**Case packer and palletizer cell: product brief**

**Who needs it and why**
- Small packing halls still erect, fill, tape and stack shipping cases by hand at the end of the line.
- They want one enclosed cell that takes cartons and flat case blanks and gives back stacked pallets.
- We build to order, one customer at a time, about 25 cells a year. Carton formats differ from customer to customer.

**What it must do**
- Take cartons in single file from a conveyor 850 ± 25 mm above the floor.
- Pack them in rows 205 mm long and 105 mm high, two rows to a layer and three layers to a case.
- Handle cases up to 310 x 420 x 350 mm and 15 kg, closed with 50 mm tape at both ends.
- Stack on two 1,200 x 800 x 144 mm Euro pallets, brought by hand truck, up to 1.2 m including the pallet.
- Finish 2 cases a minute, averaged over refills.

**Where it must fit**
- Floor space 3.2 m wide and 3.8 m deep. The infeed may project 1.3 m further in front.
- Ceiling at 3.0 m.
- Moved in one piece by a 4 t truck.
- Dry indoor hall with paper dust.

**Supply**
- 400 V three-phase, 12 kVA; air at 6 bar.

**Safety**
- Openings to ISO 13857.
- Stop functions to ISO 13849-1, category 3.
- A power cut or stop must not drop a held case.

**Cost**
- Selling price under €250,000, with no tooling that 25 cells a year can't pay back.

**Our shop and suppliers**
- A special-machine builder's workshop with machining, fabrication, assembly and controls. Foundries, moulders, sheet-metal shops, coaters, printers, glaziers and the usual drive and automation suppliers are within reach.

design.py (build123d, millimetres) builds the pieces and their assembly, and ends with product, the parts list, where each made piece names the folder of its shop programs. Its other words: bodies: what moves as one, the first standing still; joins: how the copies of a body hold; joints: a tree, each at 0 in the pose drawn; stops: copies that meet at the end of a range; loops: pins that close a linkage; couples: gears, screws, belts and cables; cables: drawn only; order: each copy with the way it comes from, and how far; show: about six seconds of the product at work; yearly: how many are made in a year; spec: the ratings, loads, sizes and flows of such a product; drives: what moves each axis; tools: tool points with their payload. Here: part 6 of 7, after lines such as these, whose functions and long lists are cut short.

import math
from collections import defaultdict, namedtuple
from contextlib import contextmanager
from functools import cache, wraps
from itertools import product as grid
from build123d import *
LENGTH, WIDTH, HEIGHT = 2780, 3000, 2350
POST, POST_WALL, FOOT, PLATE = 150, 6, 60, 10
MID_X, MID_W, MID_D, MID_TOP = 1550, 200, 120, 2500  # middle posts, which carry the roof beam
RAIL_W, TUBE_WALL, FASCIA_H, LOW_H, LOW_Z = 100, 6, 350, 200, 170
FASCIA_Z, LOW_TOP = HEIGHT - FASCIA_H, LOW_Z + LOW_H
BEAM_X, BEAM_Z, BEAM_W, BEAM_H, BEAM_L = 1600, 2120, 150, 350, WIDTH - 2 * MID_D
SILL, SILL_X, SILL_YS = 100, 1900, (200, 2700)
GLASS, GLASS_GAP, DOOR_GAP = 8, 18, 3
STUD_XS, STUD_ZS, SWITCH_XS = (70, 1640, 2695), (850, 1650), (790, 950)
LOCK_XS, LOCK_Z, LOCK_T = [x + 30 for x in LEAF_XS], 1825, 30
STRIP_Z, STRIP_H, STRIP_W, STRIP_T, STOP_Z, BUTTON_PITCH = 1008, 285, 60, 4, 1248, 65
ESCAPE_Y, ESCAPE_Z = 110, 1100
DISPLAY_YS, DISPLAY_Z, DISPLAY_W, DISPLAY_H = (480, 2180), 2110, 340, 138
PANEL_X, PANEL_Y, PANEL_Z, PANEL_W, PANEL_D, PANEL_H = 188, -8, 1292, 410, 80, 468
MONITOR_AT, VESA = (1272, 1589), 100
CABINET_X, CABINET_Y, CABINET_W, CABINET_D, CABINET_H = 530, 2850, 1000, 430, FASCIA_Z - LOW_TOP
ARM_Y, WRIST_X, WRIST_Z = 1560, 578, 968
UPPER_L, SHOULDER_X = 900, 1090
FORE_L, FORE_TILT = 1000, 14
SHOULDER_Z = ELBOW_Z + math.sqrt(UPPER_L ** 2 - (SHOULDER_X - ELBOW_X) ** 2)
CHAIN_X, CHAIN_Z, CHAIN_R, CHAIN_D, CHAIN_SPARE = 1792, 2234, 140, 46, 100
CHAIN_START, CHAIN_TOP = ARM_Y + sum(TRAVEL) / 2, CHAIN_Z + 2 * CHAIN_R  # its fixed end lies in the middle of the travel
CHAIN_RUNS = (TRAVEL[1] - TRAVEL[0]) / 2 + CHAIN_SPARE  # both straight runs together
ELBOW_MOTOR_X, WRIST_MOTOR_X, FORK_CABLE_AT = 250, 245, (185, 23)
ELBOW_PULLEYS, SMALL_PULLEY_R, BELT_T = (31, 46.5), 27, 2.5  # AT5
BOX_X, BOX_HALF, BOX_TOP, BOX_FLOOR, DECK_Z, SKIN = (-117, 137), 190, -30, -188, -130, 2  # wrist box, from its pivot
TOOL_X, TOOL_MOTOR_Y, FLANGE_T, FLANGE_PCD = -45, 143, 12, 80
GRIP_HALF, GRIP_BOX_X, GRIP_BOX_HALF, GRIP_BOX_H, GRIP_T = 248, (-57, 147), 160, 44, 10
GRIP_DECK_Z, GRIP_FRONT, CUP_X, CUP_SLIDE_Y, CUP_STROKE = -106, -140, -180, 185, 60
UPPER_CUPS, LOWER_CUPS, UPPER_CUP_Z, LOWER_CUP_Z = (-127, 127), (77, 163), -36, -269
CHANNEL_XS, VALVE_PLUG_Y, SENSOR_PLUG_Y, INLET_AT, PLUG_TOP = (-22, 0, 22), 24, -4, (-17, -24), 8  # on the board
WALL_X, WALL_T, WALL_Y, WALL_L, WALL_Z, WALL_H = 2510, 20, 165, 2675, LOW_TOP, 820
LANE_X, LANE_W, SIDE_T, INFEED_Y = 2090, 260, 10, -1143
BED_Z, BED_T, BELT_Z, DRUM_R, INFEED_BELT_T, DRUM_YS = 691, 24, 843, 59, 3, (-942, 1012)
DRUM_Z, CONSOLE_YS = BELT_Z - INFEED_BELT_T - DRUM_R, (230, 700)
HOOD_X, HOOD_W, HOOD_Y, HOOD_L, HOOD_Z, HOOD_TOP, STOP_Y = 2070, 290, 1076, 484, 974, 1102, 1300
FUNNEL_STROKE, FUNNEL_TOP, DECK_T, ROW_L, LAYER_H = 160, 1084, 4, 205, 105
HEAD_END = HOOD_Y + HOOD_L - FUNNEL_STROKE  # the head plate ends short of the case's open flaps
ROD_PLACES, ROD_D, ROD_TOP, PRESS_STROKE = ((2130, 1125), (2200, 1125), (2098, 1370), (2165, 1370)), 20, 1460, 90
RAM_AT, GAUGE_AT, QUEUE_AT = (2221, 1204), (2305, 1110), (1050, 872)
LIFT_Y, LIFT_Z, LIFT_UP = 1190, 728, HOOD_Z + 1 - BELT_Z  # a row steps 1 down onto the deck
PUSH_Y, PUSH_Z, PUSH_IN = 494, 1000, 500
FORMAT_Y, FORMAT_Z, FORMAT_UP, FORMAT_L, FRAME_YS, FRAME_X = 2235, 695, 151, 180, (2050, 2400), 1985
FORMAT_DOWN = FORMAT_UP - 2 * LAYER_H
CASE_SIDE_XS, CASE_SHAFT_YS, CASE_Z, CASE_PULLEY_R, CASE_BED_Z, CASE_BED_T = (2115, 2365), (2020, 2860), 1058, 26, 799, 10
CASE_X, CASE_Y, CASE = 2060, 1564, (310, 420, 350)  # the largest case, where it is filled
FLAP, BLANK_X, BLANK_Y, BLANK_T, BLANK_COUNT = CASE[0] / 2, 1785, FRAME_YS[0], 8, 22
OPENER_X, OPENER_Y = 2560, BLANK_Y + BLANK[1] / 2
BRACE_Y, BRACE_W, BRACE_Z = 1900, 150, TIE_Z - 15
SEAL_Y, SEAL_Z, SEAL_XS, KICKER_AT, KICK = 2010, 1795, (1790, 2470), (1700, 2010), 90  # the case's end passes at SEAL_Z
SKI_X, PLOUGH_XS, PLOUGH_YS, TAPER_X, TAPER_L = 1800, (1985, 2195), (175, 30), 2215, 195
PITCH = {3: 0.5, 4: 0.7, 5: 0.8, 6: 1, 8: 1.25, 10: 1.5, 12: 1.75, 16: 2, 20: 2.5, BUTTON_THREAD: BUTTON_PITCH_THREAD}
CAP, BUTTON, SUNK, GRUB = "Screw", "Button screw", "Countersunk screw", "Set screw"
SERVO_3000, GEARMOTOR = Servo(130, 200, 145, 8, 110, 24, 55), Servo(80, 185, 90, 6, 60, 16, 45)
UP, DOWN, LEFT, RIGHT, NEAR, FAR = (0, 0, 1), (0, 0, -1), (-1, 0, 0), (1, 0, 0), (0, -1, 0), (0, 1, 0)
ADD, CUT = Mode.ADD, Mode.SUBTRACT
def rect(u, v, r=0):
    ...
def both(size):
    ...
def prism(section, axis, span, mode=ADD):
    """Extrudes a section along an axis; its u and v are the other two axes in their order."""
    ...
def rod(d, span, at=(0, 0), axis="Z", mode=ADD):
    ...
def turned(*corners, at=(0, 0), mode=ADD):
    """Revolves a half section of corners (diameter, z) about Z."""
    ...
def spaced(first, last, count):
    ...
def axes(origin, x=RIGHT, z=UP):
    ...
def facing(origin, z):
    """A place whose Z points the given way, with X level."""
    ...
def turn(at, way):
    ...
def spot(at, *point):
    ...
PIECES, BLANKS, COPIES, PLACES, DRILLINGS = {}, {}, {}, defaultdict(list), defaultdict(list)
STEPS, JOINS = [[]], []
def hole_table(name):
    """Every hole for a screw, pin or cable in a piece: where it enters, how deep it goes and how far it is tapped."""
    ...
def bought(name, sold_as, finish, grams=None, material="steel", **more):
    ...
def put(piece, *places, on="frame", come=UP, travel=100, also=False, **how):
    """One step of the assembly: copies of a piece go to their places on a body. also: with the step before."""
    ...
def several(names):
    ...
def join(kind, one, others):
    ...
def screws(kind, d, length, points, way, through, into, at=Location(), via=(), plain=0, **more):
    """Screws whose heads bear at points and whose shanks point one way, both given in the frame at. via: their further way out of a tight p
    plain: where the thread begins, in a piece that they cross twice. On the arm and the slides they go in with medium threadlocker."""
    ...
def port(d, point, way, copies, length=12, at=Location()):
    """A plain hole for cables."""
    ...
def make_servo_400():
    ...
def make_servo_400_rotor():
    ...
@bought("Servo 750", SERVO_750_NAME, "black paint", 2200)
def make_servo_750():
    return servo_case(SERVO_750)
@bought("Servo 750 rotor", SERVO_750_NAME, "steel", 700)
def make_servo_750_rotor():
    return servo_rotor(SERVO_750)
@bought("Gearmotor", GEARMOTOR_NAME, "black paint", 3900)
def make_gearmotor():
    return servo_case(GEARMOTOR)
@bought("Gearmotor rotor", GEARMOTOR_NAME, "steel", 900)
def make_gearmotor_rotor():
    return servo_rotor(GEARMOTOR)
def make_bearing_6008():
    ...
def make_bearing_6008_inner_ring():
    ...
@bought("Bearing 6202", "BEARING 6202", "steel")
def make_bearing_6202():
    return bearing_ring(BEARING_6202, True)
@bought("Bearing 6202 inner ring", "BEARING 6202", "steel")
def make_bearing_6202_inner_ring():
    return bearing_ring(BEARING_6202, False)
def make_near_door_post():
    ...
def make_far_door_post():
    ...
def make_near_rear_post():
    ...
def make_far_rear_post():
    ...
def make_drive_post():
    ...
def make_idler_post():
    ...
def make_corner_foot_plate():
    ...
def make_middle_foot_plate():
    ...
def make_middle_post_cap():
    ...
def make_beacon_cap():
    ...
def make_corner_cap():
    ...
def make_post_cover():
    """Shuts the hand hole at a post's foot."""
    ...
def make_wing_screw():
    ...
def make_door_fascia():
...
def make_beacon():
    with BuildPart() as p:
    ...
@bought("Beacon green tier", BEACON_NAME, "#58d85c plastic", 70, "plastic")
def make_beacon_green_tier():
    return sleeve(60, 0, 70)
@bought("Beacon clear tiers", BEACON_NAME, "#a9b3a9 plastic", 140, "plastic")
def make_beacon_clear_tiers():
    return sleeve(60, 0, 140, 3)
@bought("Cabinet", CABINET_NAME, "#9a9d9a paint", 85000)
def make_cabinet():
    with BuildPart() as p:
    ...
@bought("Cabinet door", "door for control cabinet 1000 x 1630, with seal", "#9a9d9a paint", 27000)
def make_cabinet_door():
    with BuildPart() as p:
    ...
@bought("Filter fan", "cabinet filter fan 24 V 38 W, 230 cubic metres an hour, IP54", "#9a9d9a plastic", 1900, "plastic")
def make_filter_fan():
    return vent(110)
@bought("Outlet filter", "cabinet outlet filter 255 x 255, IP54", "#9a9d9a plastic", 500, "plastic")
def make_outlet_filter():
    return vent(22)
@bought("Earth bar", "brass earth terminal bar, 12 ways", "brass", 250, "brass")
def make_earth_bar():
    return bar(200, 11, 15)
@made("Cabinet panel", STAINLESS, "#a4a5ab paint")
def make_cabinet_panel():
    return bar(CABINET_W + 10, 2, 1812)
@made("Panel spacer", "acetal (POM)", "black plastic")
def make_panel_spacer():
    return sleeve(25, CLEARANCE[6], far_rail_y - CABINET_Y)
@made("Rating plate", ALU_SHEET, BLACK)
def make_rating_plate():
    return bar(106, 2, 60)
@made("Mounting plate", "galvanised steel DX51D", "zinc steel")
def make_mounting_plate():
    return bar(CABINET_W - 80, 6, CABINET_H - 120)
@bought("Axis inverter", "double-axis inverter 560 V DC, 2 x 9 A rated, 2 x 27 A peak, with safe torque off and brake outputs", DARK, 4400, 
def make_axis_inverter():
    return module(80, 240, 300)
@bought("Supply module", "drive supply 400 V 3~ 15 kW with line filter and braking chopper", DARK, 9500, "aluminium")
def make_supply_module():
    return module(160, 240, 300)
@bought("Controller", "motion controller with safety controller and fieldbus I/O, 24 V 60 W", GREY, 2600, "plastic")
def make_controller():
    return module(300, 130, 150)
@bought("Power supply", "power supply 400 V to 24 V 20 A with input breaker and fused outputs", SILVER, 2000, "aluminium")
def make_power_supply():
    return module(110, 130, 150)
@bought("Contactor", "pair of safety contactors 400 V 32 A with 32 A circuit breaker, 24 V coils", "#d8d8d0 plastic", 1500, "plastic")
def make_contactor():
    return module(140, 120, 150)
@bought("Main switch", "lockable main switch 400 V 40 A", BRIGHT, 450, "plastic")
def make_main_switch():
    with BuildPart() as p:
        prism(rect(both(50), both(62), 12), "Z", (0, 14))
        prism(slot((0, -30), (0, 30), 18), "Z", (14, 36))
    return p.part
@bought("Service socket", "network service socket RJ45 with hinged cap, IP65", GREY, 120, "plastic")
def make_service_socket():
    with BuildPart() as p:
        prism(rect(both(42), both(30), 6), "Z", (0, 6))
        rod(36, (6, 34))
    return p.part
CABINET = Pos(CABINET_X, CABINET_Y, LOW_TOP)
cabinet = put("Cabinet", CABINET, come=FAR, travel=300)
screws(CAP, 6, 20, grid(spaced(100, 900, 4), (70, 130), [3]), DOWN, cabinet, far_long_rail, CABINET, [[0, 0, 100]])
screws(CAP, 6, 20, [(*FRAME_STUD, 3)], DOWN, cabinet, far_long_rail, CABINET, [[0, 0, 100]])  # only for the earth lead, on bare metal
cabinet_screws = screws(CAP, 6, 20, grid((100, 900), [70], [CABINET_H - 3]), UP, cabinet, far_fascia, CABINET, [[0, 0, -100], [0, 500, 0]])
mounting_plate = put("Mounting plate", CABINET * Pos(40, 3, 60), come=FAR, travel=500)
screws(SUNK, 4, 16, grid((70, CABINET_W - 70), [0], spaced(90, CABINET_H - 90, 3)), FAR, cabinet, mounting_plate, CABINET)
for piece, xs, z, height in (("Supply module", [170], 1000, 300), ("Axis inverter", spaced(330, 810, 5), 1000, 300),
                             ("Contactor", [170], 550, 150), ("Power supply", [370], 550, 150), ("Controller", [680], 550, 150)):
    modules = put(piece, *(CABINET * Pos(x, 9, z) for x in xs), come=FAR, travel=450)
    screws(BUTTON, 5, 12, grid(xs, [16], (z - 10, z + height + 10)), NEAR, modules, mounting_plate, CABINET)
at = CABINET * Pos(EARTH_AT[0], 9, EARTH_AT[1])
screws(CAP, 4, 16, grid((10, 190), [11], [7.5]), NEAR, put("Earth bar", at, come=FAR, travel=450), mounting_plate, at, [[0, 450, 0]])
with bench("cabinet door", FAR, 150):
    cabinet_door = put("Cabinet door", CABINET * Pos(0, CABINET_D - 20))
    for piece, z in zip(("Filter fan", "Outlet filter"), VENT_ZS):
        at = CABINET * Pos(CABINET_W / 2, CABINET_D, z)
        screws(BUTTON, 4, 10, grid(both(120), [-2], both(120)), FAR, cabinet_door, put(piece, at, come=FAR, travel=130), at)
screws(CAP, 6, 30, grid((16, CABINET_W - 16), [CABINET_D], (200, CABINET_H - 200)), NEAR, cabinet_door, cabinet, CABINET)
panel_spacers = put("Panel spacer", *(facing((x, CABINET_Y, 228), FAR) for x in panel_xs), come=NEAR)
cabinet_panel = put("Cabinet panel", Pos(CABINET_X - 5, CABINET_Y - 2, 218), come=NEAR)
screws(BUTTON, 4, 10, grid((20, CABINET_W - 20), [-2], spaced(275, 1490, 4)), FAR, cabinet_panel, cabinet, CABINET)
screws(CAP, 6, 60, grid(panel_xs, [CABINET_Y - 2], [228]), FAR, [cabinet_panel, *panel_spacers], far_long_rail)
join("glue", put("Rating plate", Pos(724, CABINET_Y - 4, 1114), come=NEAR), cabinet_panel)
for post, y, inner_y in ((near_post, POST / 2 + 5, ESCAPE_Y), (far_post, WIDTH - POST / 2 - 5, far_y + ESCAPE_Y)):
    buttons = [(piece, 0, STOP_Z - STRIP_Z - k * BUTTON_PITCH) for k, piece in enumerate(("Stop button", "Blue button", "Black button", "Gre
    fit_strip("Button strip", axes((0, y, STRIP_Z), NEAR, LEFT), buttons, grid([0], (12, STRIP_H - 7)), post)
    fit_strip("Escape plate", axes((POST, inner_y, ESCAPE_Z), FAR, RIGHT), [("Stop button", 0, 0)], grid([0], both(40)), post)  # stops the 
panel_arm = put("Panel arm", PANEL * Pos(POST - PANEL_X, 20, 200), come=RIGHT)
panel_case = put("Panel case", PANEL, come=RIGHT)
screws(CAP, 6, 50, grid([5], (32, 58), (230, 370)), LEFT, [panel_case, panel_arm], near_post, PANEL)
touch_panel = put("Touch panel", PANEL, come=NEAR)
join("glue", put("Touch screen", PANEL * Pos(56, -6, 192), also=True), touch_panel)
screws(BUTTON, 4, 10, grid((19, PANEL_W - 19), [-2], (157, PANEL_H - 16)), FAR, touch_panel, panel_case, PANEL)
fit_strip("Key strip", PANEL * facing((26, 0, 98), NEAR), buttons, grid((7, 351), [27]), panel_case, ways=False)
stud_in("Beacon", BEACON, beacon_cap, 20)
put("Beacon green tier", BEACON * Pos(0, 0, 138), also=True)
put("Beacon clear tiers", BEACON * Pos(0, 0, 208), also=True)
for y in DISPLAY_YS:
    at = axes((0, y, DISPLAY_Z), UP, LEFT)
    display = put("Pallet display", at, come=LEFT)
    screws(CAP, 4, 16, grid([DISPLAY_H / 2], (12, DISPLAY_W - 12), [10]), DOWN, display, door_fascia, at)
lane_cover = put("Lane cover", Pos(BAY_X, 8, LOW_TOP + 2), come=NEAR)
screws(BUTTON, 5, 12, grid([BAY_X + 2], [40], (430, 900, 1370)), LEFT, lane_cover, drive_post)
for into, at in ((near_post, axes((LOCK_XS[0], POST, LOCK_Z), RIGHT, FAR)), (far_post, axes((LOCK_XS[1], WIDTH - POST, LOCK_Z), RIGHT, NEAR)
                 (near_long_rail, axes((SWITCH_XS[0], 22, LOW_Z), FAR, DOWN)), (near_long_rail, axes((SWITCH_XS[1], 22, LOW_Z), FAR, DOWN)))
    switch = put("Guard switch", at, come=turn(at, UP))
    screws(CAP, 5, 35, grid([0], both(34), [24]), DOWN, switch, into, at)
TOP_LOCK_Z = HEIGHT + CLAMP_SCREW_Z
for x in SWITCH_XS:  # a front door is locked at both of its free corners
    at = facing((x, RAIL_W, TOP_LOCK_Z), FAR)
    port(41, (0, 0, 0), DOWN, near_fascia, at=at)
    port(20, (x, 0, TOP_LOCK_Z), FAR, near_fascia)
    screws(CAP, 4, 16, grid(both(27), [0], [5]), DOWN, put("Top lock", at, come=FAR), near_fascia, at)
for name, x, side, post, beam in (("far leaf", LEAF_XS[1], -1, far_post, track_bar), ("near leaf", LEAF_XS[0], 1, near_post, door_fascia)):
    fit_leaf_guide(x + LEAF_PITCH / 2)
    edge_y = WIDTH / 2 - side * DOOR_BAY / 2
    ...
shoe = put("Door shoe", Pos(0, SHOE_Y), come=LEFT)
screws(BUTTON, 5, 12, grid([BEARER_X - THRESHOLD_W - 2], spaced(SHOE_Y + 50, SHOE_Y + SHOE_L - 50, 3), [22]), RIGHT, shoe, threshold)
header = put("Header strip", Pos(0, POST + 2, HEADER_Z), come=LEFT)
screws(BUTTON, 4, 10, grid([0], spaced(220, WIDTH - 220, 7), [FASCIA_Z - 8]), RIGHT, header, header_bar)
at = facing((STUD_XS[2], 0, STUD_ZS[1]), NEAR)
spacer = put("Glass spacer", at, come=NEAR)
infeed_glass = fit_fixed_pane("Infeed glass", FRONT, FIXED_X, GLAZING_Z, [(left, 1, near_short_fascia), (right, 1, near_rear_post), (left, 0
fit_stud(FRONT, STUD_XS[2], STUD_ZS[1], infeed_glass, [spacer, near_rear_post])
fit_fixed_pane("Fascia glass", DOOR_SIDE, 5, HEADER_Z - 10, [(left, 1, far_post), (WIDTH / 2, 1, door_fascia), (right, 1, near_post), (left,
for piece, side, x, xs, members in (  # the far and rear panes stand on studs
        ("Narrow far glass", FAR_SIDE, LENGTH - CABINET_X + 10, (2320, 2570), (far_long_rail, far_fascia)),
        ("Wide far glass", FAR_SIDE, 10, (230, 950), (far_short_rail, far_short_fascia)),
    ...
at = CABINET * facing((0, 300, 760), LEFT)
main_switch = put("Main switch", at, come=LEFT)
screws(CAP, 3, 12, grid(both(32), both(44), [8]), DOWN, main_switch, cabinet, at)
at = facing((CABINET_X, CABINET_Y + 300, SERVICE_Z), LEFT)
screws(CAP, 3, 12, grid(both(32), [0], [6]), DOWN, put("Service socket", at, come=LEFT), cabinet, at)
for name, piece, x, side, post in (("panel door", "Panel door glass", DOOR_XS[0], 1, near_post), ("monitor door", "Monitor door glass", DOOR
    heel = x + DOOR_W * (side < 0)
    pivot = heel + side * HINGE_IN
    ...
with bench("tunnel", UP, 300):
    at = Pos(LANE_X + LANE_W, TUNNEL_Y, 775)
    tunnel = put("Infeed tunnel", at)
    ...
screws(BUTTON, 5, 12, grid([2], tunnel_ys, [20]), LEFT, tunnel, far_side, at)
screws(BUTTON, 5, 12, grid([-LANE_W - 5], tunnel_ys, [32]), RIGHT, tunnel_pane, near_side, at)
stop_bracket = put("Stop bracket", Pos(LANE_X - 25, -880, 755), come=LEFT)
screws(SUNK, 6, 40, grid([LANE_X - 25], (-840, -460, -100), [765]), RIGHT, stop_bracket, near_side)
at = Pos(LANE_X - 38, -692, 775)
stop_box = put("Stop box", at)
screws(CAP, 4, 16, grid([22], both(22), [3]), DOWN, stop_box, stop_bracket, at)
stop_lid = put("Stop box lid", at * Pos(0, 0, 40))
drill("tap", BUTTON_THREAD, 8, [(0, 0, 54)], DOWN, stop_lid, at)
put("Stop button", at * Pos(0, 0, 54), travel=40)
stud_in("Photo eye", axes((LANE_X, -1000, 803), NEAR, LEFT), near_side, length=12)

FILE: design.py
# ================================================================ cables and hoses
# Rails:  400 V 3~ 32 A, mains cable -> main switch -> breaker and safety contactors -> supply module.
#         560 V DC 27 A, supply module -> DC link of the five double-axis inverters (9 A rated, 27 A peak an axis).
#         24 V DC 20 A, power supply (ahead of the contactors) -> controller, brakes, valves, sensors, locks, panels, fan.
#         6 bar air, air unit -> dump valve -> valve terminal (press, funnel, queue clamp, kicker, opener's ejector);
#                    air unit, ahead of the dump valve -> energy chain and arm -> gripper valves and ejector.
# Earth:  mains cable -> earth bar -> a screw of its own in the frame, the door's stud, and a core in every motor cable.
# Motors: each has one hybrid cable with power and encoder pairs, and a brake pair where it has a brake, which its inverter switches.
#         inverter 1: travel (its own cable, in the roof beam) and shoulder (arm trunk, carriage box)
#         inverter 2: elbow and wrist (arm trunk, carriage box, hollow joints)
#         inverter 3: tool (arm trunk, carriage box, hollow joints) and format (packer trunk, packer box)
#         inverter 4: lift and pusher (packer trunk, packer box)
#         inverter 5: infeed and case belts (packer trunk, packer box)
# I/O:    controller -> arm trunk -> gripper board (three valves, two case sensors, vacuum switch);
#         controller -> packer trunk -> bus box (valve terminal, code reader, height, row and queue sensors, press gauge,
#         funnel's end switches, far pallet sensor; on its safe channels the dump valve and the infeed stop). The other pallet sensors have leads of their own.
# Safety: six stop buttons and six guard locks, two channels each, go to the safety controller over the operator cables and the
#         bus box. It opens the contactors, takes the torque off, drops the brakes and dumps the packer's air. The gripper's ejector
#         keeps its air and its latching valve stays as it is, so a case stays held. A door unlocks only when all stands still, or from
#         inside by the stop button on either door post. No wall parts the pallet places: the cell stops for a change of pallet.
CABLES = []
POWER, SIGNAL, AIR, EARTH = "orange rubber", "black rubber", "#4a7fc0 plastic", "#8fbf2a plastic"
GROMMET_HOLE = {3: 7, 4: 8, 5: 10, 6: 10, 7: 16, 8: 16, 10: 16, 12: 16}
MAINS_D, ARM_TRUNK, PACKER_TRUNK, CLEAT_Z = 18, 24, 30, 22  # the packer's five motor cables of 10 and its bus cable of 8 need 29
GROMMET_HOSTS = {cabinet: cabinet_screws[0], roof_beam: pallet_sensor}  # each with the step that its grommets follow


def grommet(hole):
    with BuildPart() as p:
        turned((hole - 3.5, -7), (hole - 1, -7), (hole + 0.04, -6), (hole + 0.04, 0), (hole + 3, 0), (hole + 3, 2), (hole - 3.5, 2))
    return p.part


@bought("Grommet 10", "push-in cable bush for a 10 mm hole", "black rubber", 1, "rubber")
def make_grommet_10():
    return grommet(10)


@bought("Grommet 16", "push-in cable bush for a 16 mm hole", "black rubber", 2, "rubber")
def make_grommet_16():
    return grommet(16)


def gland(d):
    with BuildPart() as p:
        prism(rect(both(d / 2 + 20), both(d / 2 + 9), 6), "Z", (0, 4))
        turned((0, -8), (d + 8, -8), (d + 8, 0), (d + 14, 0), (d + 14, 18), (d + 4, 26), (0, 26))
        rod(d, (-8, 26), mode=CUT)
    return p.part


@bought("Mains gland", "flanged cable gland with strain relief for 18 mm, IP54", "black plastic", 30, "PA6")
def make_mains_gland():
    return gland(MAINS_D)


@bought("Trunk gland", "split flanged cable gland with strain relief for 24 to 30 mm, IP54", "black plastic", 50, "PA6")
def make_trunk_gland():
    return gland(PACKER_TRUNK)


@bought("Cable cleat", "two-part cable cleat for 24 to 30 mm", "black plastic", 45, "PA6")
def make_cable_cleat():
    with BuildPart() as p:
        prism(rect(both(33), (0, 2 * CLEAT_Z), 4), "Y", both(10))
        rod(PACKER_TRUNK + 0.5, both(10), (0, CLEAT_Z), "Y", CUT)
    return p.part


def sooner(name, steps=1):
    """The last steps of the assembly are done straight after the one that puts name in place."""
    after = next(k for k, step in enumerate(STEPS[0]) if name in step.get("put", ()))
    for _ in range(steps):
        STEPS[0].insert(after + 1, STEPS[0].pop())


def fit_gland(piece, d, point, way):
    at = facing(point, way)
    port(d + 9, (0, 0, 0), DOWN, cabinet, at=at)
    screws(BUTTON, 4, 10, grid(both(d / 2 + 14), [0], [4]), DOWN, put(piece, at, come=way, travel=20), cabinet, at)


def fit_cleat(at, into):
    screws(CAP, 6, 50, grid(both(24), [0], [2 * CLEAT_Z]), DOWN, put("Cable cleat", at, come=turn(at, UP), travel=20), into, at)


def fit_grommets(d, host, start, way, length):
    """A bush in each wall of the host that a run of cable passes: from inside the cabinet, from outside the beam."""
    shape = COPIES[host].at * BLANKS[COPIES[host].piece]()
    hits = sorted({round((p - start).dot(way), 3) for p, _ in shape.find_intersection_points(Axis(start - way * 4000, way))})
    middle = shape.bounding_box().center()
    for faces in zip(hits[::2], hits[1::2]):
        if faces[1] > 0 and faces[0] < length:
            back, mouth = sorted((start + way * at for at in faces), key=lambda p: abs((p - middle).dot(way)), reverse=host == cabinet)
            out = tuple(round(v) for v in (mouth - back).normalized())
            join("press", put(f"Grommet {GROMMET_HOLE[d]}", facing(mouth, out), path=[[30 * v for v in out], [0, 500, 0] if host == cabinet else [0, 0, 500]]), host)
            sooner(GROMMET_HOSTS[host])


def cable(d, finish, *route, through=(), bend=0):
    """A cable along the corners of a route, bent to 3.2 diameters or to bend. A body's name holds for the corners after it; it gets a hole in each copy of through."""
    body, corners = "frame", []
    for item in route:
        if isinstance(item, str):
            body = item
        else:
            corners.append((body, Vector(item)))
    runs = [b - a for (_, a), (_, b) in zip(corners, corners[1:])]
    points = [(*corners[0], runs[0])]
    for (body, corner), a, b in zip(corners[1:], runs, runs[1:]):
        back = min((bend or 3.2 * d) * math.tan(math.radians(a.get_angle(b)) / 2), 0.49 * a.length, 0.49 * b.length)
        points += [(body, corner - a.normalized() * back, a), (body, corner + b.normalized() * back, b)] if back > 1 else [(body, corner, b)]
    points.append((*corners[-1], runs[-1]))
    CABLES.append({"d": d, "finish": finish, "through": [[body, [round(v, 1) for v in at], [round(v, 3) for v in way.normalized()]] for body, at, way in points]})
    for (_, start), run in zip(corners, runs):
        if through and max(map(abs, run)) > 0.9999 * run.length:
            way = tuple(round(v) for v in run.normalized())
            port(GROMMET_HOLE[d], tuple(start), way, through, run.length)
            for host in [name for name in several(through) if name in GROMMET_HOSTS]:
                fit_grommets(d, host, start, Vector(way), run.length)


def path(at, *points):
    return [spot(at, *point) for point in points]


# In the cabinet.
DRIVE_XS, DRIVE_TOP, LOWER_TOP, DUCT_Y = [CABINET_X + x for x in spaced(330, 810, 5)], LOW_TOP + 1300, LOW_TOP + 700, WIDTH - RAIL_W / 2
fit_gland("Mains gland", MAINS_D, (660, 3150, LOW_TOP), DOWN)
cable(MAINS_D, SIGNAL, (660, 3420, 9), (660, 3150, 9), (660, 3150, 1130), (CABINET_X + 3, 3150, 1130))  # 5 x 6 mm2, and 4 x 6 from the switch on
cable(16, SIGNAL, (CABINET_X + 3, 3115, 1180), (680, 3115, 1180), (680, 2920, 1180), (680, 2920, LOWER_TOP))
cable(6, SIGNAL, (CABINET_X + 3, 3180, 1160), (900, 3180, 1160), (900, 2920, 1160), (900, 2920, LOWER_TOP))
cable(16, SIGNAL, (730, 2920, LOWER_TOP), (730, 2920, DRIVE_TOP - 300))
cable(6, SIGNAL, (955, 2920, 1000), (1060, 2920, 1000))
for left, right in zip([780, *(x + 40 for x in DRIVE_XS)], DRIVE_XS):
    cable(12, POWER, (left - 40, 3098, 1620), (left - 40, 3140, 1620), (right - 20, 3140, 1620), (right - 20, 3098, 1620))
cable(6, SIGNAL, (1220, 2920, LOWER_TOP), (1220, 2920, DRIVE_TOP - 300))
earth_x, earth_z = CABINET_X + EARTH_AT[0], LOW_TOP + EARTH_AT[1]
cable(6, EARTH, (CABINET_X + 3, 3110, 1100), (earth_x + 40, 3110, 1100), (earth_x + 40, 3110, earth_z + 8), (earth_x + 40, CABINET_Y + 20, earth_z + 8))
cable(6, EARTH, *path(CABINET, (FRAME_STUD[0], 20, EARTH_AT[1] + 8), (*FRAME_STUD, EARTH_AT[1] + 8), (*FRAME_STUD, 9)))
cable(6, EARTH, *path(CABINET, (EARTH_AT[0] + 65, 20, EARTH_AT[1] + 8), (EARTH_AT[0] + 65, 330, EARTH_AT[1] + 8), (DOOR_STUD[0], 360, DOOR_STUD[1]), (DOOR_STUD[0], CABINET_D - 20, DOOR_STUD[1])))
cable(5, SIGNAL, *path(CABINET, (400, 70, 550), (400, 70, 480), (CABINET_W / 2, 360, 480), (CABINET_W / 2, 360, VENT_ZS[0] + 111)))
cable(6, SIGNAL, (CABINET_X + 3, 3150, SERVICE_Z), (1130, 3150, SERVICE_Z), (1130, 2920, SERVICE_Z), (1130, 2920, LOWER_TOP))
for x, onto in zip(GUIDE_SENSOR_XS, (1100, 1150)):
    cable(5, SIGNAL, (x, far_rail_y - 38, 126), (x, DUCT_Y + 25, 126), (x, DUCT_Y + 25, 450), (onto, DUCT_Y + 25, 700), (onto, DUCT_Y + 25, LOWER_TOP - 150), through=[cabinet, far_long_rail])

# To the arm: out of the cabinet's roof and along the back of the roof beam into the energy chain. The travel servo's cable runs in the beam.
cable(12, POWER, (DRIVE_XS[0], DUCT_Y, DRIVE_TOP), (DRIVE_XS[0], DUCT_Y, 2200), (1710, DUCT_Y, 2200), (1710, 190, 2200), (1710, 190, 2600), (1656, 160, 2701), (1656, 86, 2701),
      through=[cabinet, far_fascia, idler_post, roof_beam])
box_top, beam_back, roof_z = CARRIAGE_BOX * Pos(0, 100), BEAM_X + BEAM_W, HEIGHT + 30
CHAIN_BEND = (CHAIN_START + ARM_Y - CHAIN_RUNS) / 2 - CHAIN_R  # it rolls half as far as the carriage, and keeps 50 of each run at the ends


def chain_way(out=0):
    x = CHAIN_X + out
    return [(x, CHAIN_START + CHAIN_END_L, CHAIN_Z), (x, CHAIN_BEND, CHAIN_Z), (x, CHAIN_BEND, CHAIN_TOP), "carriage", (x, ARM_Y + CHAIN_END_L, CHAIN_TOP)]


def over_beam(out, onto):
    end = spot(box_top, onto, 0, 40)
    return [(CHAIN_X + out, ARM_Y + 200 + out, CHAIN_TOP), (1600, ARM_Y + 200 + out, CHAIN_TOP), (*end[:2], CHAIN_TOP + 70), end]


cable(CHAIN_D, "black plastic", *chain_way(), bend=CHAIN_R)
fit_gland("Trunk gland", PACKER_TRUNK, (DRIVE_XS[1], 3130, FASCIA_Z), UP)
for y, z in ((2780, roof_z), (2300, CHAIN_Z), (1900, CHAIN_Z)):
    fit_cleat(axes((beam_back, y, z), UP, RIGHT), roof_beam)
x = beam_back + CLEAT_Z
cable(ARM_TRUNK, SIGNAL, (DRIVE_XS[1], 3070, DRIVE_TOP), (DRIVE_XS[1], 3070, 1740), (DRIVE_XS[1], 3130, 1900), (DRIVE_XS[1], 3130, roof_z), (x, 3130, roof_z), (x, 2680, roof_z), (x, 2400, CHAIN_Z), (x, 1820, CHAIN_Z), (CHAIN_X - 6, 1660, CHAIN_Z),
      *chain_way(-6), *over_beam(-6, 90), bend=CHAIN_R)
HOSE_X, HOSE_Y = LENGTH - 15, WIDTH - POST - 15
cable(8, AIR, (2060, 700, 562), (2060, 700, 545), (HOSE_X, 700, 545), (HOSE_X, HOSE_Y, 545), (HOSE_X, HOSE_Y, 1900), (2660, HOSE_Y, 1960), (2660, HOSE_Y, 2200), (2600, HOSE_Y, 2200), (2540, WIDTH - RAIL_W - 5, 2200),
      (CHAIN_X + 13, WIDTH - RAIL_W - 5, 2200), (CHAIN_X + 13, 2400, CHAIN_Z), (CHAIN_X + 13, 1660, CHAIN_Z), through=wall)
cable(8, AIR, (CHAIN_X + 13, 1660, CHAIN_Z), *chain_way(13), *over_beam(13, 130), bend=CHAIN_R)
cable(12, POWER, "carriage", spot(box_top, 30, 0, 40), (1332, 1418, 2520), (1332, 1860, 2520), (1332, 1860, SHOULDER_Z), (SHOULDER_X + SERVO_3000.flange / 2, 1860, SHOULDER_Z))

# Through the hollow joints, side by side; u and v are each one's place in the bores.
for d, finish, u, v, end in ((10, POWER, -9, 0, "elbow"), (7, POWER, 2, -9, "wrist"), (7, POWER, 2, 8, "tool"), (5, SIGNAL, 9, -3, "board"), (5, AIR, 9, 3, "valves")):
    lead_z = -CHEEK_IN - BRACKET_T - 40 + u
    route = ["carriage", *path(SHOULDER, (CARRIAGE_X - 230 - SHOULDER_X, v, lead_z), (-u, v, lead_z), (-u, v, -CHEEK_OUT))]
    turn_at = (UPPER.inverse() * SHOULDER * Pos(-u, v)).position
    route += ["upper arm", spot(UPPER, turn_at.X, turn_at.Y, -38 - u)]
    if end == "elbow":
        route += path(UPPER, (120, 0, -38 - u), (120, 0, 45), (ELBOW_MOTOR_X - 50, 0, 45))
    else:
        route += [*path(UPPER, (200, v - 10, -32 - u), (UPPER_L - 200, v - 10, -32 - u), (UPPER_L + u, v, -32 - u), (UPPER_L + u, v, 0))]
        turn_at = (FORE.inverse() * UPPER * Pos(UPPER_L + u, v)).position
        x, y, high = FORK_CABLE_AT[0] + u - 4, FORK_CABLE_AT[1] + v, CHEEK_OUT + 34 - u
        route += ["forearm", *path(FORE, (turn_at.X, turn_at.Y, high), (x, y, high), (x, y, -20 - 2 * u))]
    if end == "wrist":
        route += path(FORE, (WRIST_MOTOR_X - 30, y, -20 - 2 * u))
    elif end != "elbow":
        route += path(FORE, (x + 10, 55 + v, -20 - 2 * u), (330, 55 + v, -20 - 2 * u), (600, v, -10 - u), (FORE_L - u + 3, v, -10 - u), (FORE_L - u + 3, v, 30))
        turn_at = (WRIST.inverse() * FORE * Pos(FORE_L - u + 3, v)).position
        route += ["wrist", *path(WRIST, (turn_at.X, CHEEK_OUT + 20 + u, turn_at.Z))]
        if end == "tool":
            route += path(WRIST, (10, CHEEK_OUT + 20 + u, -100), (TOOL_X + 30, CHEEK_OUT + 20 + u, -100))
        else:
            route += path(WRIST, (22 + v, CHEEK_OUT + 20 + u, -70), (22 + v, CHEEK_OUT + 20 + u, -143), (22 + v, 2 * v, -143), (TOOL_X, 2 * v, -143), (TOOL_X, 2 * v, BOX_FLOOR))
            route += ["gripper", spot(GRIP, 0, 2 * v, -34)]
            route += path(GRIP, (74, 2 * v, -34), (74, 67, -10)) if end == "valves" else path(board_at, (INLET_AT[0], -60, 24), (*INLET_AT, 24), (*INLET_AT, PLUG_TOP))
    cable(d, finish, *route)

# On the gripper: leads from the board, and hoses from the valves to the cylinders and cups.
for x, y, aside in [*((x, VALVE_PLUG_Y, 5) for x in CHANNEL_XS), (CHANNEL_XS[2], SENSOR_PLUG_Y, -5)]:
    cable(3, SIGNAL, "gripper", *path(board_at, (x, y, PLUG_TOP), (x, y, 22), (x + aside, y - 20, 29)), *path(valves_at, (x + aside, -60, -34), (x + aside, -45, -20), (x + aside, -28, -20)))
for x, sensor, y in zip(CHANNEL_XS, case_sensors, (40, -40)):
    at = COPIES[sensor].at
    cable(3, SIGNAL, "gripper", *path(board_at, (x, SENSOR_PLUG_Y, PLUG_TOP), (x, SENSOR_PLUG_Y, 20), (x - 12, -40, 20)), *path(GRIP, (-20, y, -31), (-20, y, -150)),
          *path(at, (40, -5, 26), (-2, -5, 26)), through=grip_front)
for side, name in ((-1, "near cups"), (1, "far cups")):
    for y, z in ((62, -88), (70, -98)):
        cable(4, AIR, "gripper", *path(GRIP, (y, 65, -30), (y, side * y, -30), (-10, side * y, -30), (-10, side * y, z + 14), (-60, side * (y + 40), z + 14),
                                       (-80, side * CUP_SLIDE_Y, z), (GRIP_FRONT - GRIP_T, side * CUP_SLIDE_Y, z)))
    y = side * UPPER_CUPS[1]
    cable(4, AIR, "gripper", *path(GRIP, (100, 65, -30), (100, side * 50, -30), (10, side * 50, -30), (10, side * 50, -70), (-100, side * 50, -70), (-100, side * 50, UPPER_CUP_Z), (-130, y, UPPER_CUP_Z), (CUP_X + 20, y, UPPER_CUP_Z)))
    for y in LOWER_CUPS:
        cable(4, AIR, "gripper", *path(GRIP, (92, 65, -30), (92, side * y / 4, -30), (-30, side * y / 4, -30), (0, side * y / 4, -180)),
              name, *path(GRIP, (-60, side * y, LOWER_CUP_Z), (CUP_X + 20, side * y, LOWER_CUP_Z)))

# To the packer: out of the cabinet's floor, along the far sill and the rear rail, and up behind the drive wall.
BOX_Z, RISER_X, trunk_y, trunk_z = COVER_TOP, LENGTH - RAIL_W / 2, SILL_YS[1] + SILL + CLEAT_Z, LOW_Z - SILL / 2
fit_gland("Trunk gland", PACKER_TRUNK, (1450, 3090, LOW_TOP), DOWN)
for x in (1960, 2400):
    fit_cleat(axes((x, SILL_YS[1] + SILL, trunk_z), UP, FAR), sills[1])
for y in (2300, 1650, 1000):
    fit_cleat(Pos(RISER_X, y, LOW_TOP), rear_rail)
    sooner(cabinet, 2)  # before the glass
cable(PACKER_TRUNK, SIGNAL, (DRIVE_XS[3], 3060, DRIVE_TOP - 300), (DRIVE_XS[3], 3060, 800), (1450, 3090, 600), (1450, 3090, trunk_z), (1450, 2860, trunk_z), (1780, 2860, trunk_z), (1900, trunk_y, trunk_z),
      (2645, trunk_y, trunk_z), (2645, trunk_y, LOW_TOP + CLEAT_Z), (2645, 2600, LOW_TOP + CLEAT_Z), (RISER_X, 2400, LOW_TOP + CLEAT_Z), (RISER_X, 820, LOW_TOP + CLEAT_Z), (RISER_X, 820, 1250), (2600, 590, 1250))
cable(10, POWER, (2620, 390, BOX_Z), (2620, 390, 1110), (2620, 250, 1110), (2620, 250, PUSH_Z + 40), through=top_cover)
cable(10, POWER, (2650, 560, BOX_Z), (2650, 560, 1150), (2680, 700, 1150), (2680, LIFT_Y, 1150), (2640, LIFT_Y, 1150), through=top_cover)
cable(10, POWER, (2620, 560, BOX_Z), (2620, 560, 1125), (2690, 760, 1125), (2690, DRUM_YS[1], 1125), (2690, DRUM_YS[1], DRUM_Z + 40), through=top_cover)
cable(10, POWER, (2580, 560, BOX_Z), (2580, 560, 1100), (2660, 760, 1090), (2660, 2815, 1090), (2460, 2815, 1090), (2460, 2975, 1090), (2460, 2975, 800),
      "format", (2330, 2975, 800), (2330, 2975, CASE_Z), (1935, 2975, CASE_Z), (1935, CASE_SHAFT_YS[1] + 40, CASE_Z), through=[top_cover, wall])
cable(8, SIGNAL, (2650, 500, BOX_Z), (2650, 500, 1165), (2700, 600, 1172), (2700, 1690, 1172), (2610, 1690, 1165), (2610, 1690, BOX_Z), through=top_cover)
cable(10, POWER, (2620, 470, BOX_Z), (2620, 470, 1145), (2702, 530, 1145), (2702, FORMAT_Y, 1145), (2640, FORMAT_Y, 1145), through=top_cover)
for x, y, end in ((2560, 1065, [(2240, 1065, 1126), (2190, 1065, 1155)]), (2550, GAUGE_AT[1], [(GAUGE_AT[0] + 9, GAUGE_AT[1], 1126)])):
    cable(5, SIGNAL, (x, 1625, BOX_Z + 3), (x, y, BOX_Z + 3), (2490, y, BOX_Z + 3), (2490, y, 1126), *end)
cable(4, SIGNAL, (2575, 1625, BOX_Z + 3), (2575, HEAD_END + 15, BOX_Z + 3), (2502, HEAD_END + 15, BOX_Z + 3), (2502, HEAD_END + 15, 1090), (2502, 1360, 1090), (FUNNEL_X + FUNNEL_SLIDE.half[1], 1360, 1090))
for x, (y, z) in zip((2650, 2660), CARTON_SENSORS):
    cable(4, SIGNAL, (2620, 1640, BOX_Z + 10), (x, 1610, BOX_Z + 10), (HOSE_X - 20, x - 1050, BOX_Z + 10), (HOSE_X - 20, x - 1050, z), (HOSE_X - 20, y, z), (WALL_X, y, z), through=wall)
y, z = PALLET_SENSORS[1]
cable(5, SIGNAL, (2600, 1740, BOX_Z), (2600, 1740, 420), (2645, 1740, 420), (2645, 1740, z - 18), (2645, y, z - 18), (MID_X - TUBE_WALL, y, z - 18), through=[top_cover, far_back_stop])
for k, route in enumerate([[(LANE_X, 520, 750)], [(2130, 534, 764), (2130, 685, 764), (LANE_X, 685, 764)],
                           [(2120, 548, 778), (2120, -692, 789), (LANE_X - 20, -692, 789)], [(2105, 562, 792), (2105, 0, 803), (2105, -1000, 803)],
                           [(2135, 582, 800), (2135, -197, 783), (2078, -197, 783), (2078, -197, 972), (2078, -125, 972)]]):
    x, (_, y, z), behind = 2560 + 14 * k, route[0], 2636 + 7 * k
    cable(5, SIGNAL, (x, 1645, BOX_Z), (x, 1645, 520), (behind, 1645, 420), (behind, y, 420), (behind, y, z), *route, through=[top_cover, wall, far_side, near_side, stop_box])
top_z, kicker_y = COVER_TOP + 16, BRACE_Y + BRACE_W + 15
for y, z, route in [
        (440, 790, [(HOSE_X, 1270, 790), (HOSE_X, 1270, top_z), (RAM_AT[0] + 30, 1270, top_z), "press", (RAM_AT[0], 1270, ROD_TOP - 60), (RAM_AT[0], RAM_AT[1] + 36, ROD_TOP - 22)]),
        (460, 780, [(HOSE_X, 1330, 780), (HOSE_X, 1330, 1078), (FUNNEL_X + FUNNEL_SLIDE.half[1], 1330, 1078)]),
        (480, 770, [(HOSE_X, QUEUE_AT[0], 770), (HOSE_X, *QUEUE_AT), (WALL_X, *QUEUE_AT)]),
        (460, 750, [(HOSE_X, OPENER_Y - 200, 750), (HOSE_X, OPENER_Y - 200, top_z), (OPENER_X, OPENER_Y - 200, top_z), (OPENER_X, OPENER_Y + OPENER_CUPS[-1], top_z)]),
        (440, 740, [(HOSE_X, HOSE_Y - 12, 740), (HOSE_X, HOSE_Y - 12, 1900), (2672, HOSE_Y - 12, 1980), (2672, kicker_y, KICKER_AT[1]), (KICKER_AT[0] + 32, kicker_y, KICKER_AT[1])])]:
    cable(6, AIR, (LANE_X, y, z), (HOSE_X, y, z), *route, through=[near_side, far_side, wall])
for y in OPENER_CUPS:
    cable(4, AIR, (OPENER_X, OPENER_Y + y - 30, top_z), (OPENER_X, OPENER_Y + y, top_z), spot(OPENER, 0, y, -20))
cable(8, AIR, (2030, 685, 562), (2030, 685, 530), (2600, 685, 530), (2600, 685, 380), (2650, 685, 380), (2650, 685, 4), (2950, 685, 4), through=wall)
cable(8, AIR, (2060, 660, 740), (2060, 580, 740))

# To the operator's side: along the fascias and down the door posts.
upper_way, hinge_x = [cabinet, far_fascia, far_post, door_fascia, near_post], 1705

for k, (d, route, more) in enumerate([
        (8, [(80, DUCT_Y, 0), (80, DUCT_Y, 1400), (80, WIDTH - POST / 2 - 5, STOP_Z), (44, WIDTH - POST / 2 - 5, STOP_Z)], []),
        (5, [(LOCK_XS[1], DUCT_Y, 0), (LOCK_XS[1], DUCT_Y, LOCK_Z), (LOCK_XS[1], WIDTH - POST, LOCK_Z)], []),
        (5, [(30, DUCT_Y, 0), (30, DISPLAY_YS[1] + DISPLAY_W / 2, 0), (0, DISPLAY_YS[1] + DISPLAY_W / 2, 0)], []),
        (5, [(30, DUCT_Y, 0), (30, DISPLAY_YS[0] + DISPLAY_W / 2, 0), (0, DISPLAY_YS[0] + DISPLAY_W / 2, 0)], []),
        (5, [(40, DUCT_Y, 0), (40, 75, 0), (80, 75, 0), (80, 75, HEIGHT - 4)], []),
        (8, [(40, DUCT_Y, 0), (40, POST / 2 + 5, 0), (80, POST / 2 + 5, 1900), (80, POST / 2 + 5, STOP_Z), (44, POST / 2 + 5, STOP_Z)], []),
        (5, [(40, DUCT_Y, 0), (40, 100, 0), (LOCK_XS[0], 110, 1900), (LOCK_XS[0], 110, LOCK_Z), (LOCK_XS[0], POST, LOCK_Z)], []),
        (12, [(40, DUCT_Y, 0), (40, 37, 0), (40, 37, PANEL_Z + 300), (PANEL_X + 32, 37, PANEL_Z + 300)], [panel_arm, panel_case]),
        (5, [(25, DUCT_Y, 0), (25, 22, 0), (25, 22, 230), (SWITCH_XS[0], 22, 230), (SWITCH_XS[0], 22, LOW_Z)], [near_long_rail]),
        (5, [(25, DUCT_Y, 0), (25, 50, 0), (25, 50, 260), (900, 50, 260), (SWITCH_XS[1], 22, 230), (SWITCH_XS[1], 22, LOW_Z)], [near_long_rail]),
        (5, [(25, DUCT_Y, 0), (25, 36, 0), (25, 36, 300), (90, 65, 300), (MID_X - 25, 65, 300), (MID_X - 25, PALLET_SENSORS[0][0], 300), (MID_X - 25, PALLET_SENSORS[0][0], 135)], [near_long_rail]),
        (6, [(25, DUCT_Y, 0), (25, 50, 0), (1600, 50, 0), (1600, 50, 1900), (hinge_x, 30, 1800), (hinge_x, 30, 1740), (hinge_x, 0, 1740)], [near_fascia, drive_post]),
        *((5, [(25, DUCT_Y, 0), (25, 70, 0), (x, 70, 0), (x, 70, TOP_LOCK_Z - 20)], [near_fascia]) for x in SWITCH_XS)]):
    x, z = 1075 + 16 * k, (2070, 2090, 2130, 2150, 2300, 2250, 2280, 2222, 2110, 2170, 2320, 2190, 2050, 2030)[k]
    riser = 560 + 22 * k
    cable(d, SIGNAL, (x, DUCT_Y, LOWER_TOP), (x, DUCT_Y, 1110 + 18 * k), (x, 3200, 1110 + 18 * k), (x, 3200, 1720 + 18 * k), (riser, 3200, 1720 + 18 * k), (riser, DUCT_Y + 25, 1720 + 18 * k), (riser, DUCT_Y + 25, z),
          *(p if isinstance(p, str) else (p[0], p[1] + 25 * (p[1] == DUCT_Y), p[2] or z) for p in route), through=[*upper_way, *more])
for y, inner_y in ((POST / 2 + 5, ESCAPE_Y), (WIDTH - POST / 2 - 5, far_y + ESCAPE_Y)):
    cable(5, SIGNAL, (80, y, STOP_Z + 40), (80, inner_y, STOP_Z - 60), (80, inner_y, ESCAPE_Z), (POST - 44, inner_y, ESCAPE_Z))
# The monitor's lead leaves the post 22 from the hinge, and hangs in a bow that twists as the door opens.
x, z = MONITOR_AT
cable(6, "white rubber", (hinge_x, 10, 1740), (hinge_x, -9, 1730), (hinge_x + 10, -9, 1640), "monitor door", (hinge_x - 5, -9, z - 25), (hinge_x - 60, -9, z), (x + 200, -9, z), (x + 100, 30, z), (x, 30, z),
      (x, -GLASS_OUT - GLASS_GAP, z), through="Monitor door glass-1")


def reach(x, z, y, tool, tip=0):
    """Joint values that bring the wrist's pivot to x, z and y; the tool's axis hangs plumb, or is tipped toward the rear."""
    def angles(x, z):
        span, aim = math.hypot(x - SHOULDER_X, z - SHOULDER_Z), math.atan2(z - SHOULDER_Z, x - SHOULDER_X)
        return [math.degrees(aim + side * math.acos((own ** 2 + span ** 2 - other ** 2) / (2 * own * span))) for side, own, other in ((-1, UPPER_L, FORE_L), (1, FORE_L, UPPER_L))]

    upper, fore = (now - then for now, then in zip(angles(WRIST_X, WRIST_Z), angles(x, z)))
    return {"travel": y - ARM_Y, "shoulder": round(upper, 1), "elbow": round(fore - upper, 1), "wrist": round(-tip - fore, 1), "tool": tool}


CUP_FACE, GRIP_DROP, PALLET_TOP = CUP_X - 18, WRIST_Z - GRIP.position.Z, 144
GRIP_HIGH = CASE[2] - 26 - UPPER_CUP_Z + GRIP_DROP  # the wrist's pivot over the bottom of the case that it holds
GRIP_TOP, GRIP_OUT = GRIP_HIGH - CASE[2], -CUP_FACE - TOOL_X  # from the pivot to the case's top, and to the cups' face
PICK_X, PICK_Y, PICK_Z = CASE_X + CUP_FACE - TOOL_X, CASE_Y + CASE[1] / 2, CASE_BED_TOP + GRIP_HIGH
STACK_Z = CASE_Z + CASE_PULLEY_R + BELT_T + FORMAT_DOWN + BLANK_COUNT * BLANK_T
OPEN_X, OPEN_Z = OPENER_X - CASE[2] / 2 - GRIP_TOP, OPENER.position.Z + 18 + GRIP_OUT


def step(seconds, pose={}, **joints):
    return {"move": {**pose, **{name.replace("_", " "): value for name, value in joints.items()}}, "seconds": seconds}


def opening(angle):
    """The gripped wall swings about the far edge of the held one."""
    return reach(OPEN_X - CASE[0] * math.cos(math.radians(angle)), OPEN_Z + BLANK_T + (CASE[0] - BLANK_T) * math.sin(math.radians(angle)), OPENER_Y, 0, 90)


def sealing(tool, seconds):
    """One pass through the sealer, by where the case's trailing edge is; the tool's turn says which end is up."""
    def at(trailing, drop=0):
        return reach(trailing - GRIP_TOP, SEAL_Z - CASE[1] / 2 - TOOL_X - drop, SEAL_Y + math.copysign(CASE[0] / 2 - CUP_FACE, tool), tool, 90)

    start = SKI_X - CASE[2] - 120
    return [step(seconds, at(start, 20)), step(0.3, at(KICKER_AT[0] - 30), kicker=KICK), step(0.3, at(PLOUGH_XS[0] + 50)),
            step(0.3, at(TAPER_X + TAPER_L), kicker=0), *(step(0.33, at(x, 5)) for x in (TAPER_X - 100, SKI_X - 50, start))]


SHOW = [step(0.8, reach(1150, STACK_Z + GRIP_OUT + 130, OPENER_Y, 0, 90), format=FORMAT_DOWN, case_belts=360, infeed=300, near_cups=-CUP_STROKE, far_cups=-CUP_STROKE, funnel=-FUNNEL_STROKE),
        step(0.3, reach(BLANK_X - GRIP_TOP, STACK_Z + GRIP_OUT + 60, OPENER_Y, 0, 90)), step(0.1, reach(BLANK_X - GRIP_TOP, STACK_Z + GRIP_OUT, OPENER_Y, 0, 90)),
        step(0.2, reach(BLANK_X - GRIP_TOP + 10, OPEN_Z + 40, OPENER_Y, 0, 90), queue_clamp=-13),
        step(0.25, opening(0)), step(0.2, opening(45)), step(0.2, opening(90)),
        *(step(0.3, reach(x, OPEN_Z + CASE[0] + 10, OPENER_Y, 0, 90)) for x in (OPEN_X - 280, OPEN_X - 620)), step(0.4, reach(1130, 1765, OPENER_Y, 0, 90)),
        *sealing(90, 0.4),
        step(0.55, reach(950, 1560, PICK_Y - 200, 0, 45)), step(0.75, reach(950, PICK_Z + FORMAT_UP + 60, PICK_Y, -180), format=FORMAT_UP),
        *(step(0.38, reach(x, PICK_Z + FORMAT_UP + 110, PICK_Y, -180)) for x in (PICK_X - 450, PICK_X)), step(0.1, reach(PICK_X, PICK_Z + FORMAT_UP, PICK_Y, -180)),
        step(0.35, funnel=0), step(0.2, lift=LIFT_UP), step(0.1, press=LAYER_H + HOOD_Z + 1 - PRESS_Z), step(0.5, pusher=-PUSH_IN, press=0),
        step(0.55, reach(PICK_X, PICK_Z + FORMAT_DOWN, PICK_Y, -180), format=FORMAT_DOWN, pusher=0, lift=0, queue_clamp=0),
        step(0.35, funnel=-FUNNEL_STROKE, infeed=470), step(0.1, reach(PICK_X, PICK_Z + FORMAT_DOWN + 130, PICK_Y, -180)),
        step(0.6, reach(PICK_X - 800, PICK_Z + 160, PICK_Y, -180)),
        *sealing(-90, 0.7),
        step(1, reach(800, 1400, 720, 90), funnel=0), step(0.55, reach(800, PALLET_TOP + GRIP_HIGH, 720, 90)),
        step(0.55, reach(760, 1350, 900, 90), near_cups=0, far_cups=0), step(0.6, reach(WRIST_X, WRIST_Z, ARM_Y, 0), format=0)]

# ================================================================ the product
for name, entry in PIECES.items():
    if "bought" in entry and any(d.kind == "tap" for d in DRILLINGS[name]):
        entry["threads"] = entry.get("threads", []) + [
            {"male": False, "d": h.d, "pitch": PITCH[h.d], "from": list(h.at), "to": list(h.at + h.way * h.thread)} for h in hole_table(name) if h.thread]
BODIES = defaultdict(list, frame=[])
for name, copy in COPIES.items():
    BODIES[copy.body].append(name)

if __name__ == "__main__":
    assembly = Compound(children=[
        PLACES["Plinth sill"][0] * make_plinth_sill(),  # Plinth sill-1
        *[at * make_sill() for at in PLACES["Sill"]],  # Sill
        PLACES["Plinth"][0] * make_plinth(),  # Plinth-1
        PLACES["Drive wall"][0] * make_drive_wall(),  # Drive wall-1
        PLACES["Rear rail"][0] * make_rear_rail(),  # Rear rail-1
        PLACES["Near rear post"][0] * make_near_rear_post(),  # Near rear post-1
        PLACES["Far rear post"][0] * make_far_rear_post(),  # Far rear post-1
        PLACES["Rear fascia"][0] * make_rear_fascia(),  # Rear fascia-1
        *[at * make_bearer() for at in PLACES["Bearer"]],  # Bearer
        PLACES["Short bearer"][0] * make_short_bearer(),  # Short bearer-1
        PLACES["End bearer"][0] * make_end_bearer(),  # End bearer-1
        PLACES["Threshold"][0] * make_threshold(),  # Threshold-1
        PLACES["Bearer nose"][0] * make_bearer_nose(),  # Bearer nose-1
        PLACES["Far back stop"][0] * make_far_back_stop(),  # Far back stop-1
        *[at * make_short_rail() for at in PLACES["Short rail"]],  # Short rail
        PLACES["Drive post"][0] * make_drive_post(),  # Drive post-1
        PLACES["Idler post"][0] * make_idler_post(),  # Idler post-1
        PLACES["Waist rail"][0] * make_waist_rail(),  # Waist rail-1
        *[at * make_short_fascia() for at in PLACES["Short fascia"]],  # Short fascia
        PLACES["Tie beam"][0] * make_tie_beam(),  # Tie beam-1
        PLACES["Roof brace"][0] * make_roof_brace(),  # Roof brace-1
        PLACES["Roof beam"][0] * make_roof_beam(),  # Roof beam-1
        *[at * make_rail_strip() for at in PLACES["Rail strip"]],  # Rail strip
        *[at * make_buffer_block() for at in PLACES["Buffer block"]],  # Buffer block
        PLACES["Near long rail"][0] * make_near_long_rail(),  # Near long rail-1
        PLACES["Far long rail"][0] * make_far_long_rail(),  # Far long rail-1
        PLACES["Near door post"][0] * make_near_door_post(),  # Near door post-1
        PLACES["Far door post"][0] * make_far_door_post(),  # Far door post-1
        PLACES["Near long fascia"][0] * make_near_long_fascia(),  # Near long fascia-1
        PLACES["Far long fascia"][0] * make_far_long_fascia(),  # Far long fascia-1
        PLACES["Door fascia"][0] * make_door_fascia(),  # Door fascia-1
        PLACES["Header bar"][0] * make_header_bar(),  # Header bar-1
        PLACES["Track bar"][0] * make_track_bar(),  # Track bar-1
        PLACES["Back stop"][0] * make_back_stop(),  # Back stop-1
        PLACES["Reject bearer"][0] * make_reject_bearer(),  # Reject bearer-1
        *[at * make_corner_foot_plate() for at in PLACES["Corner foot plate"]],  # Corner foot plate
        *[at * make_middle_foot_plate() for at in PLACES["Middle foot plate"]],  # Middle foot plate
        *[at * make_middle_post_cap() for at in PLACES["Middle post cap"]],  # Middle post cap
        PLACES["Beacon cap"][0] * make_beacon_cap(),  # Beacon cap-1
        *[at * make_corner_cap() for at in PLACES["Corner cap"]],  # Corner cap
        *[at * make_machine_foot() for at in PLACES["Machine foot"]],  # Machine foot
        *[at * make_levelling_foot() for at in PLACES["Levelling foot"]],  # Levelling foot
        *[at * make_lock_nut() for at in PLACES["Lock nut"]],  # Lock nut
        *[at * make_hole_plug() for at in PLACES["Hole plug"]],  # Hole plug
        *[at * make_post_cover() for at in PLACES["Post cover"]],  # Post cover
        PLACES["Wing screw"][0] * make_wing_screw(),  # Wing screw-1
        *[at * make_plinth_panel() for at in PLACES["Plinth panel"]],  # Plinth panel
        PLACES["Reject table"][0] * make_reject_table(),  # Reject table-1
        *[at * make_table_lug() for at in PLACES["Table lug"]],  # Table lug
        *[at * make_guide_spacer() for at in PLACES["Guide spacer"]],  # Guide spacer
        *[at * make_pallet_guide() for at in PLACES["Pallet guide"]],  # Pallet guide
        *[at * make_tube_plug() for at in PLACES["Tube plug"]],  # Tube plug
        *[at * make_guide_nose() for at in PLACES["Guide nose"]],  # Guide nose
        *[at * make_pallet_sensor() for at in PLACES["Pallet sensor"]],  # Pallet sensor
        PLACES["Packer floor"][0] * make_packer_floor(),  # Packer floor-1
        PLACES["Middle floor"][0] * make_middle_floor(),  # Middle floor-1
        *[at * make_table_leg() for at in PLACES["Table leg"]],  # Table leg
        PLACES["Table top"][0] * make_table_top(),  # Table top-1
        PLACES["Table upright"][0] * make_table_upright(),  # Table upright-1
        PLACES["Pallet kerb"][0] * make_pallet_kerb(),  # Pallet kerb-1
        *[at * make_guide_hanger() for at in PLACES["Guide hanger"]],  # Guide hanger
        *[at * make_guide_sensor() for at in PLACES["Guide sensor"]],  # Guide sensor
        *[at * make_travel_rail() for at in PLACES["Travel rail"]],  # Travel rail
        *[at * make_travel_block() for at in PLACES["Travel block"]],  # Travel block
        PLACES["Carriage plate"][0] * make_carriage_plate(),  # Carriage plate-1
        PLACES["Carriage web"][0] * make_carriage_web(),  # Carriage web-1
        PLACES["Drive bracket"][0] * make_drive_bracket(),  # Drive bracket-1
        *[at * make_dowel() for at in PLACES["Dowel"]],  # Dowel
        *[at * make_belt_clamp() for at in PLACES["Belt clamp"]],  # Belt clamp
        *[at * make_clamp_plate() for at in PLACES["Clamp plate"]],  # Clamp plate
        PLACES["Shoulder reducer"][0] * make_shoulder_reducer(),  # Shoulder reducer-1
        PLACES["Shoulder reducer output"][0] * make_shoulder_reducer_output(),  # Shoulder reducer output-1
        PLACES["Shoulder reducer input"][0] * make_shoulder_reducer_input(),  # Shoulder reducer input-1
        PLACES["Motor adapter"][0] * make_motor_adapter(),  # Motor adapter-1
        PLACES["Shoulder servo"][0] * make_shoulder_servo(),  # Shoulder servo-1
        PLACES["Shoulder servo rotor"][0] * make_shoulder_servo_rotor(),  # Shoulder servo rotor-1
        PLACES["Upper arm far shell"][0] * make_upper_arm_far_shell(),  # Upper arm far shell-1
        PLACES["Elbow reducer"][0] * make_elbow_reducer(),  # Elbow reducer-1
        PLACES["Elbow reducer output"][0] * make_elbow_reducer_output(),  # Elbow reducer output-1
        PLACES["Elbow reducer input"][0] * make_elbow_reducer_input(),  # Elbow reducer input-1
        PLACES["Elbow guard tube"][0] * make_elbow_guard_tube(),  # Elbow guard tube-1
        *[at * make_elbow_key() for at in PLACES["Elbow key"]],  # Elbow key
        PLACES["Elbow gear pulley"][0] * make_elbow_gear_pulley(),  # Elbow gear pulley-1
        *[at * make_motor_post() for at in PLACES["Motor post"]],  # Motor post
        PLACES["Elbow motor plate"][0] * make_elbow_motor_plate(),  # Elbow motor plate-1
        PLACES["Elbow servo"][0] * make_elbow_servo(),  # Elbow servo-1
        PLACES["Elbow servo rotor"][0] * make_elbow_servo_rotor(),  # Elbow servo rotor-1
        PLACES["Elbow motor pulley"][0] * make_elbow_motor_pulley(),  # Elbow motor pulley-1
        PLACES["Elbow belt"][0] * make_elbow_belt(),  # Elbow belt-1
        *[at * make_dowel_6() for at in PLACES["Dowel 6"]],  # Dowel 6
        PLACES["Upper arm near shell"][0] * make_upper_arm_near_shell(),  # Upper arm near shell-1
        PLACES["Belt hatch"][0] * make_belt_hatch(),  # Belt hatch-1
        *[at * make_bearing_6008() for at in PLACES["Bearing 6008"]],  # Bearing 6008
        *[at * make_bearing_6008_inner_ring() for at in PLACES["Bearing 6008 inner ring"]],  # Bearing 6008 inner ring
        PLACES["Trunnion bracket"][0] * make_trunnion_bracket(),  # Trunnion bracket-1
        *[at * make_trunnion() for at in PLACES["Trunnion"]],  # Trunnion
        PLACES["Cable grip"][0] * make_cable_grip(),  # Cable grip-1
        PLACES["Carriage box"][0] * make_carriage_box(),  # Carriage box-1
        PLACES["Forearm far shell"][0] * make_forearm_far_shell(),  # Forearm far shell-1
        PLACES["Wrist reducer"][0] * make_wrist_reducer(),  # Wrist reducer-1
        PLACES["Wrist reducer output"][0] * make_wrist_reducer_output(),  # Wrist reducer output-1
        PLACES["Wrist reducer input"][0] * make_wrist_reducer_input(),  # Wrist reducer input-1
        *[at * make_wrist_guard_tube() for at in PLACES["Wrist guard tube"]],  # Wrist guard tube
        *[at * make_small_key() for at in PLACES["Small key"]],  # Small key
        *[at * make_small_gear_pulley() for at in PLACES["Small gear pulley"]],  # Small gear pulley
        *[at * make_small_motor_plate() for at in PLACES["Small motor plate"]],  # Small motor plate
        *[at * make_servo_400() for at in PLACES["Servo 400"]],  # Servo 400
        *[at * make_servo_400_rotor() for at in PLACES["Servo 400 rotor"]],  # Servo 400 rotor
        *[at * make_small_motor_pulley() for at in PLACES["Small motor pulley"]],  # Small motor pulley
        PLACES["Wrist belt"][0] * make_wrist_belt(),  # Wrist belt-1
        PLACES["Forearm near shell"][0] * make_forearm_near_shell(),  # Forearm near shell-1
        PLACES["Far fork spacer"][0] * make_far_fork_spacer(),  # Far fork spacer-1
        PLACES["Far fork cheek"][0] * make_far_fork_cheek(),  # Far fork cheek-1
        *[at * make_dowel_8() for at in PLACES["Dowel 8"]],  # Dowel 8
        PLACES["Near fork spacer"][0] * make_near_fork_spacer(),  # Near fork spacer-1
        PLACES["Near fork cheek"][0] * make_near_fork_cheek(),  # Near fork cheek-1
        PLACES["Fork cover"][0] * make_fork_cover(),  # Fork cover-1
        PLACES["Elbow cable cover"][0] * make_elbow_cable_cover(),  # Elbow cable cover-1
        PLACES["Wrist floor"][0] * make_wrist_floor(),  # Wrist floor-1
        PLACES["Tool reducer"][0] * make_tool_reducer(),  # Tool reducer-1
        PLACES["Tool reducer output"][0] * make_tool_reducer_output(),  # Tool reducer output-1
        PLACES["Tool reducer input"][0] * make_tool_reducer_input(),  # Tool reducer input-1
        PLACES["Tool belt"][0] * make_tool_belt(),  # Tool belt-1
        PLACES["Far wrist cheek"][0] * make_far_wrist_cheek(),  # Far wrist cheek-1
        PLACES["Wrist deck"][0] * make_wrist_deck(),  # Wrist deck-1
        PLACES["Near wrist cheek"][0] * make_near_wrist_cheek(),  # Near wrist cheek-1
        PLACES["Wrist front"][0] * make_wrist_front(),  # Wrist front-1
        *[at * make_pod_block() for at in PLACES["Pod block"]],  # Pod block
        *[at * make_pod_post() for at in PLACES["Pod post"]],  # Pod post
        PLACES["Near pod hood"][0] * make_near_pod_hood(),  # Near pod hood-1
        PLACES["Near pod side"][0] * make_near_pod_side(),  # Near pod side-1
        PLACES["Far pod hood"][0] * make_far_pod_hood(),  # Far pod hood-1
        PLACES["Far pod side"][0] * make_far_pod_side(),  # Far pod side-1
        PLACES["Tool flange"][0] * make_tool_flange(),  # Tool flange-1
        PLACES["Centring ring"][0] * make_centring_ring(),  # Centring ring-1
        PLACES["Valve box"][0] * make_valve_box(),  # Valve box-1
        *[at * make_board_spacer() for at in PLACES["Board spacer"]],  # Board spacer
        PLACES["Gripper board"][0] * make_gripper_board(),  # Gripper board-1
        PLACES["Valve block"][0] * make_valve_block(),  # Valve block-1
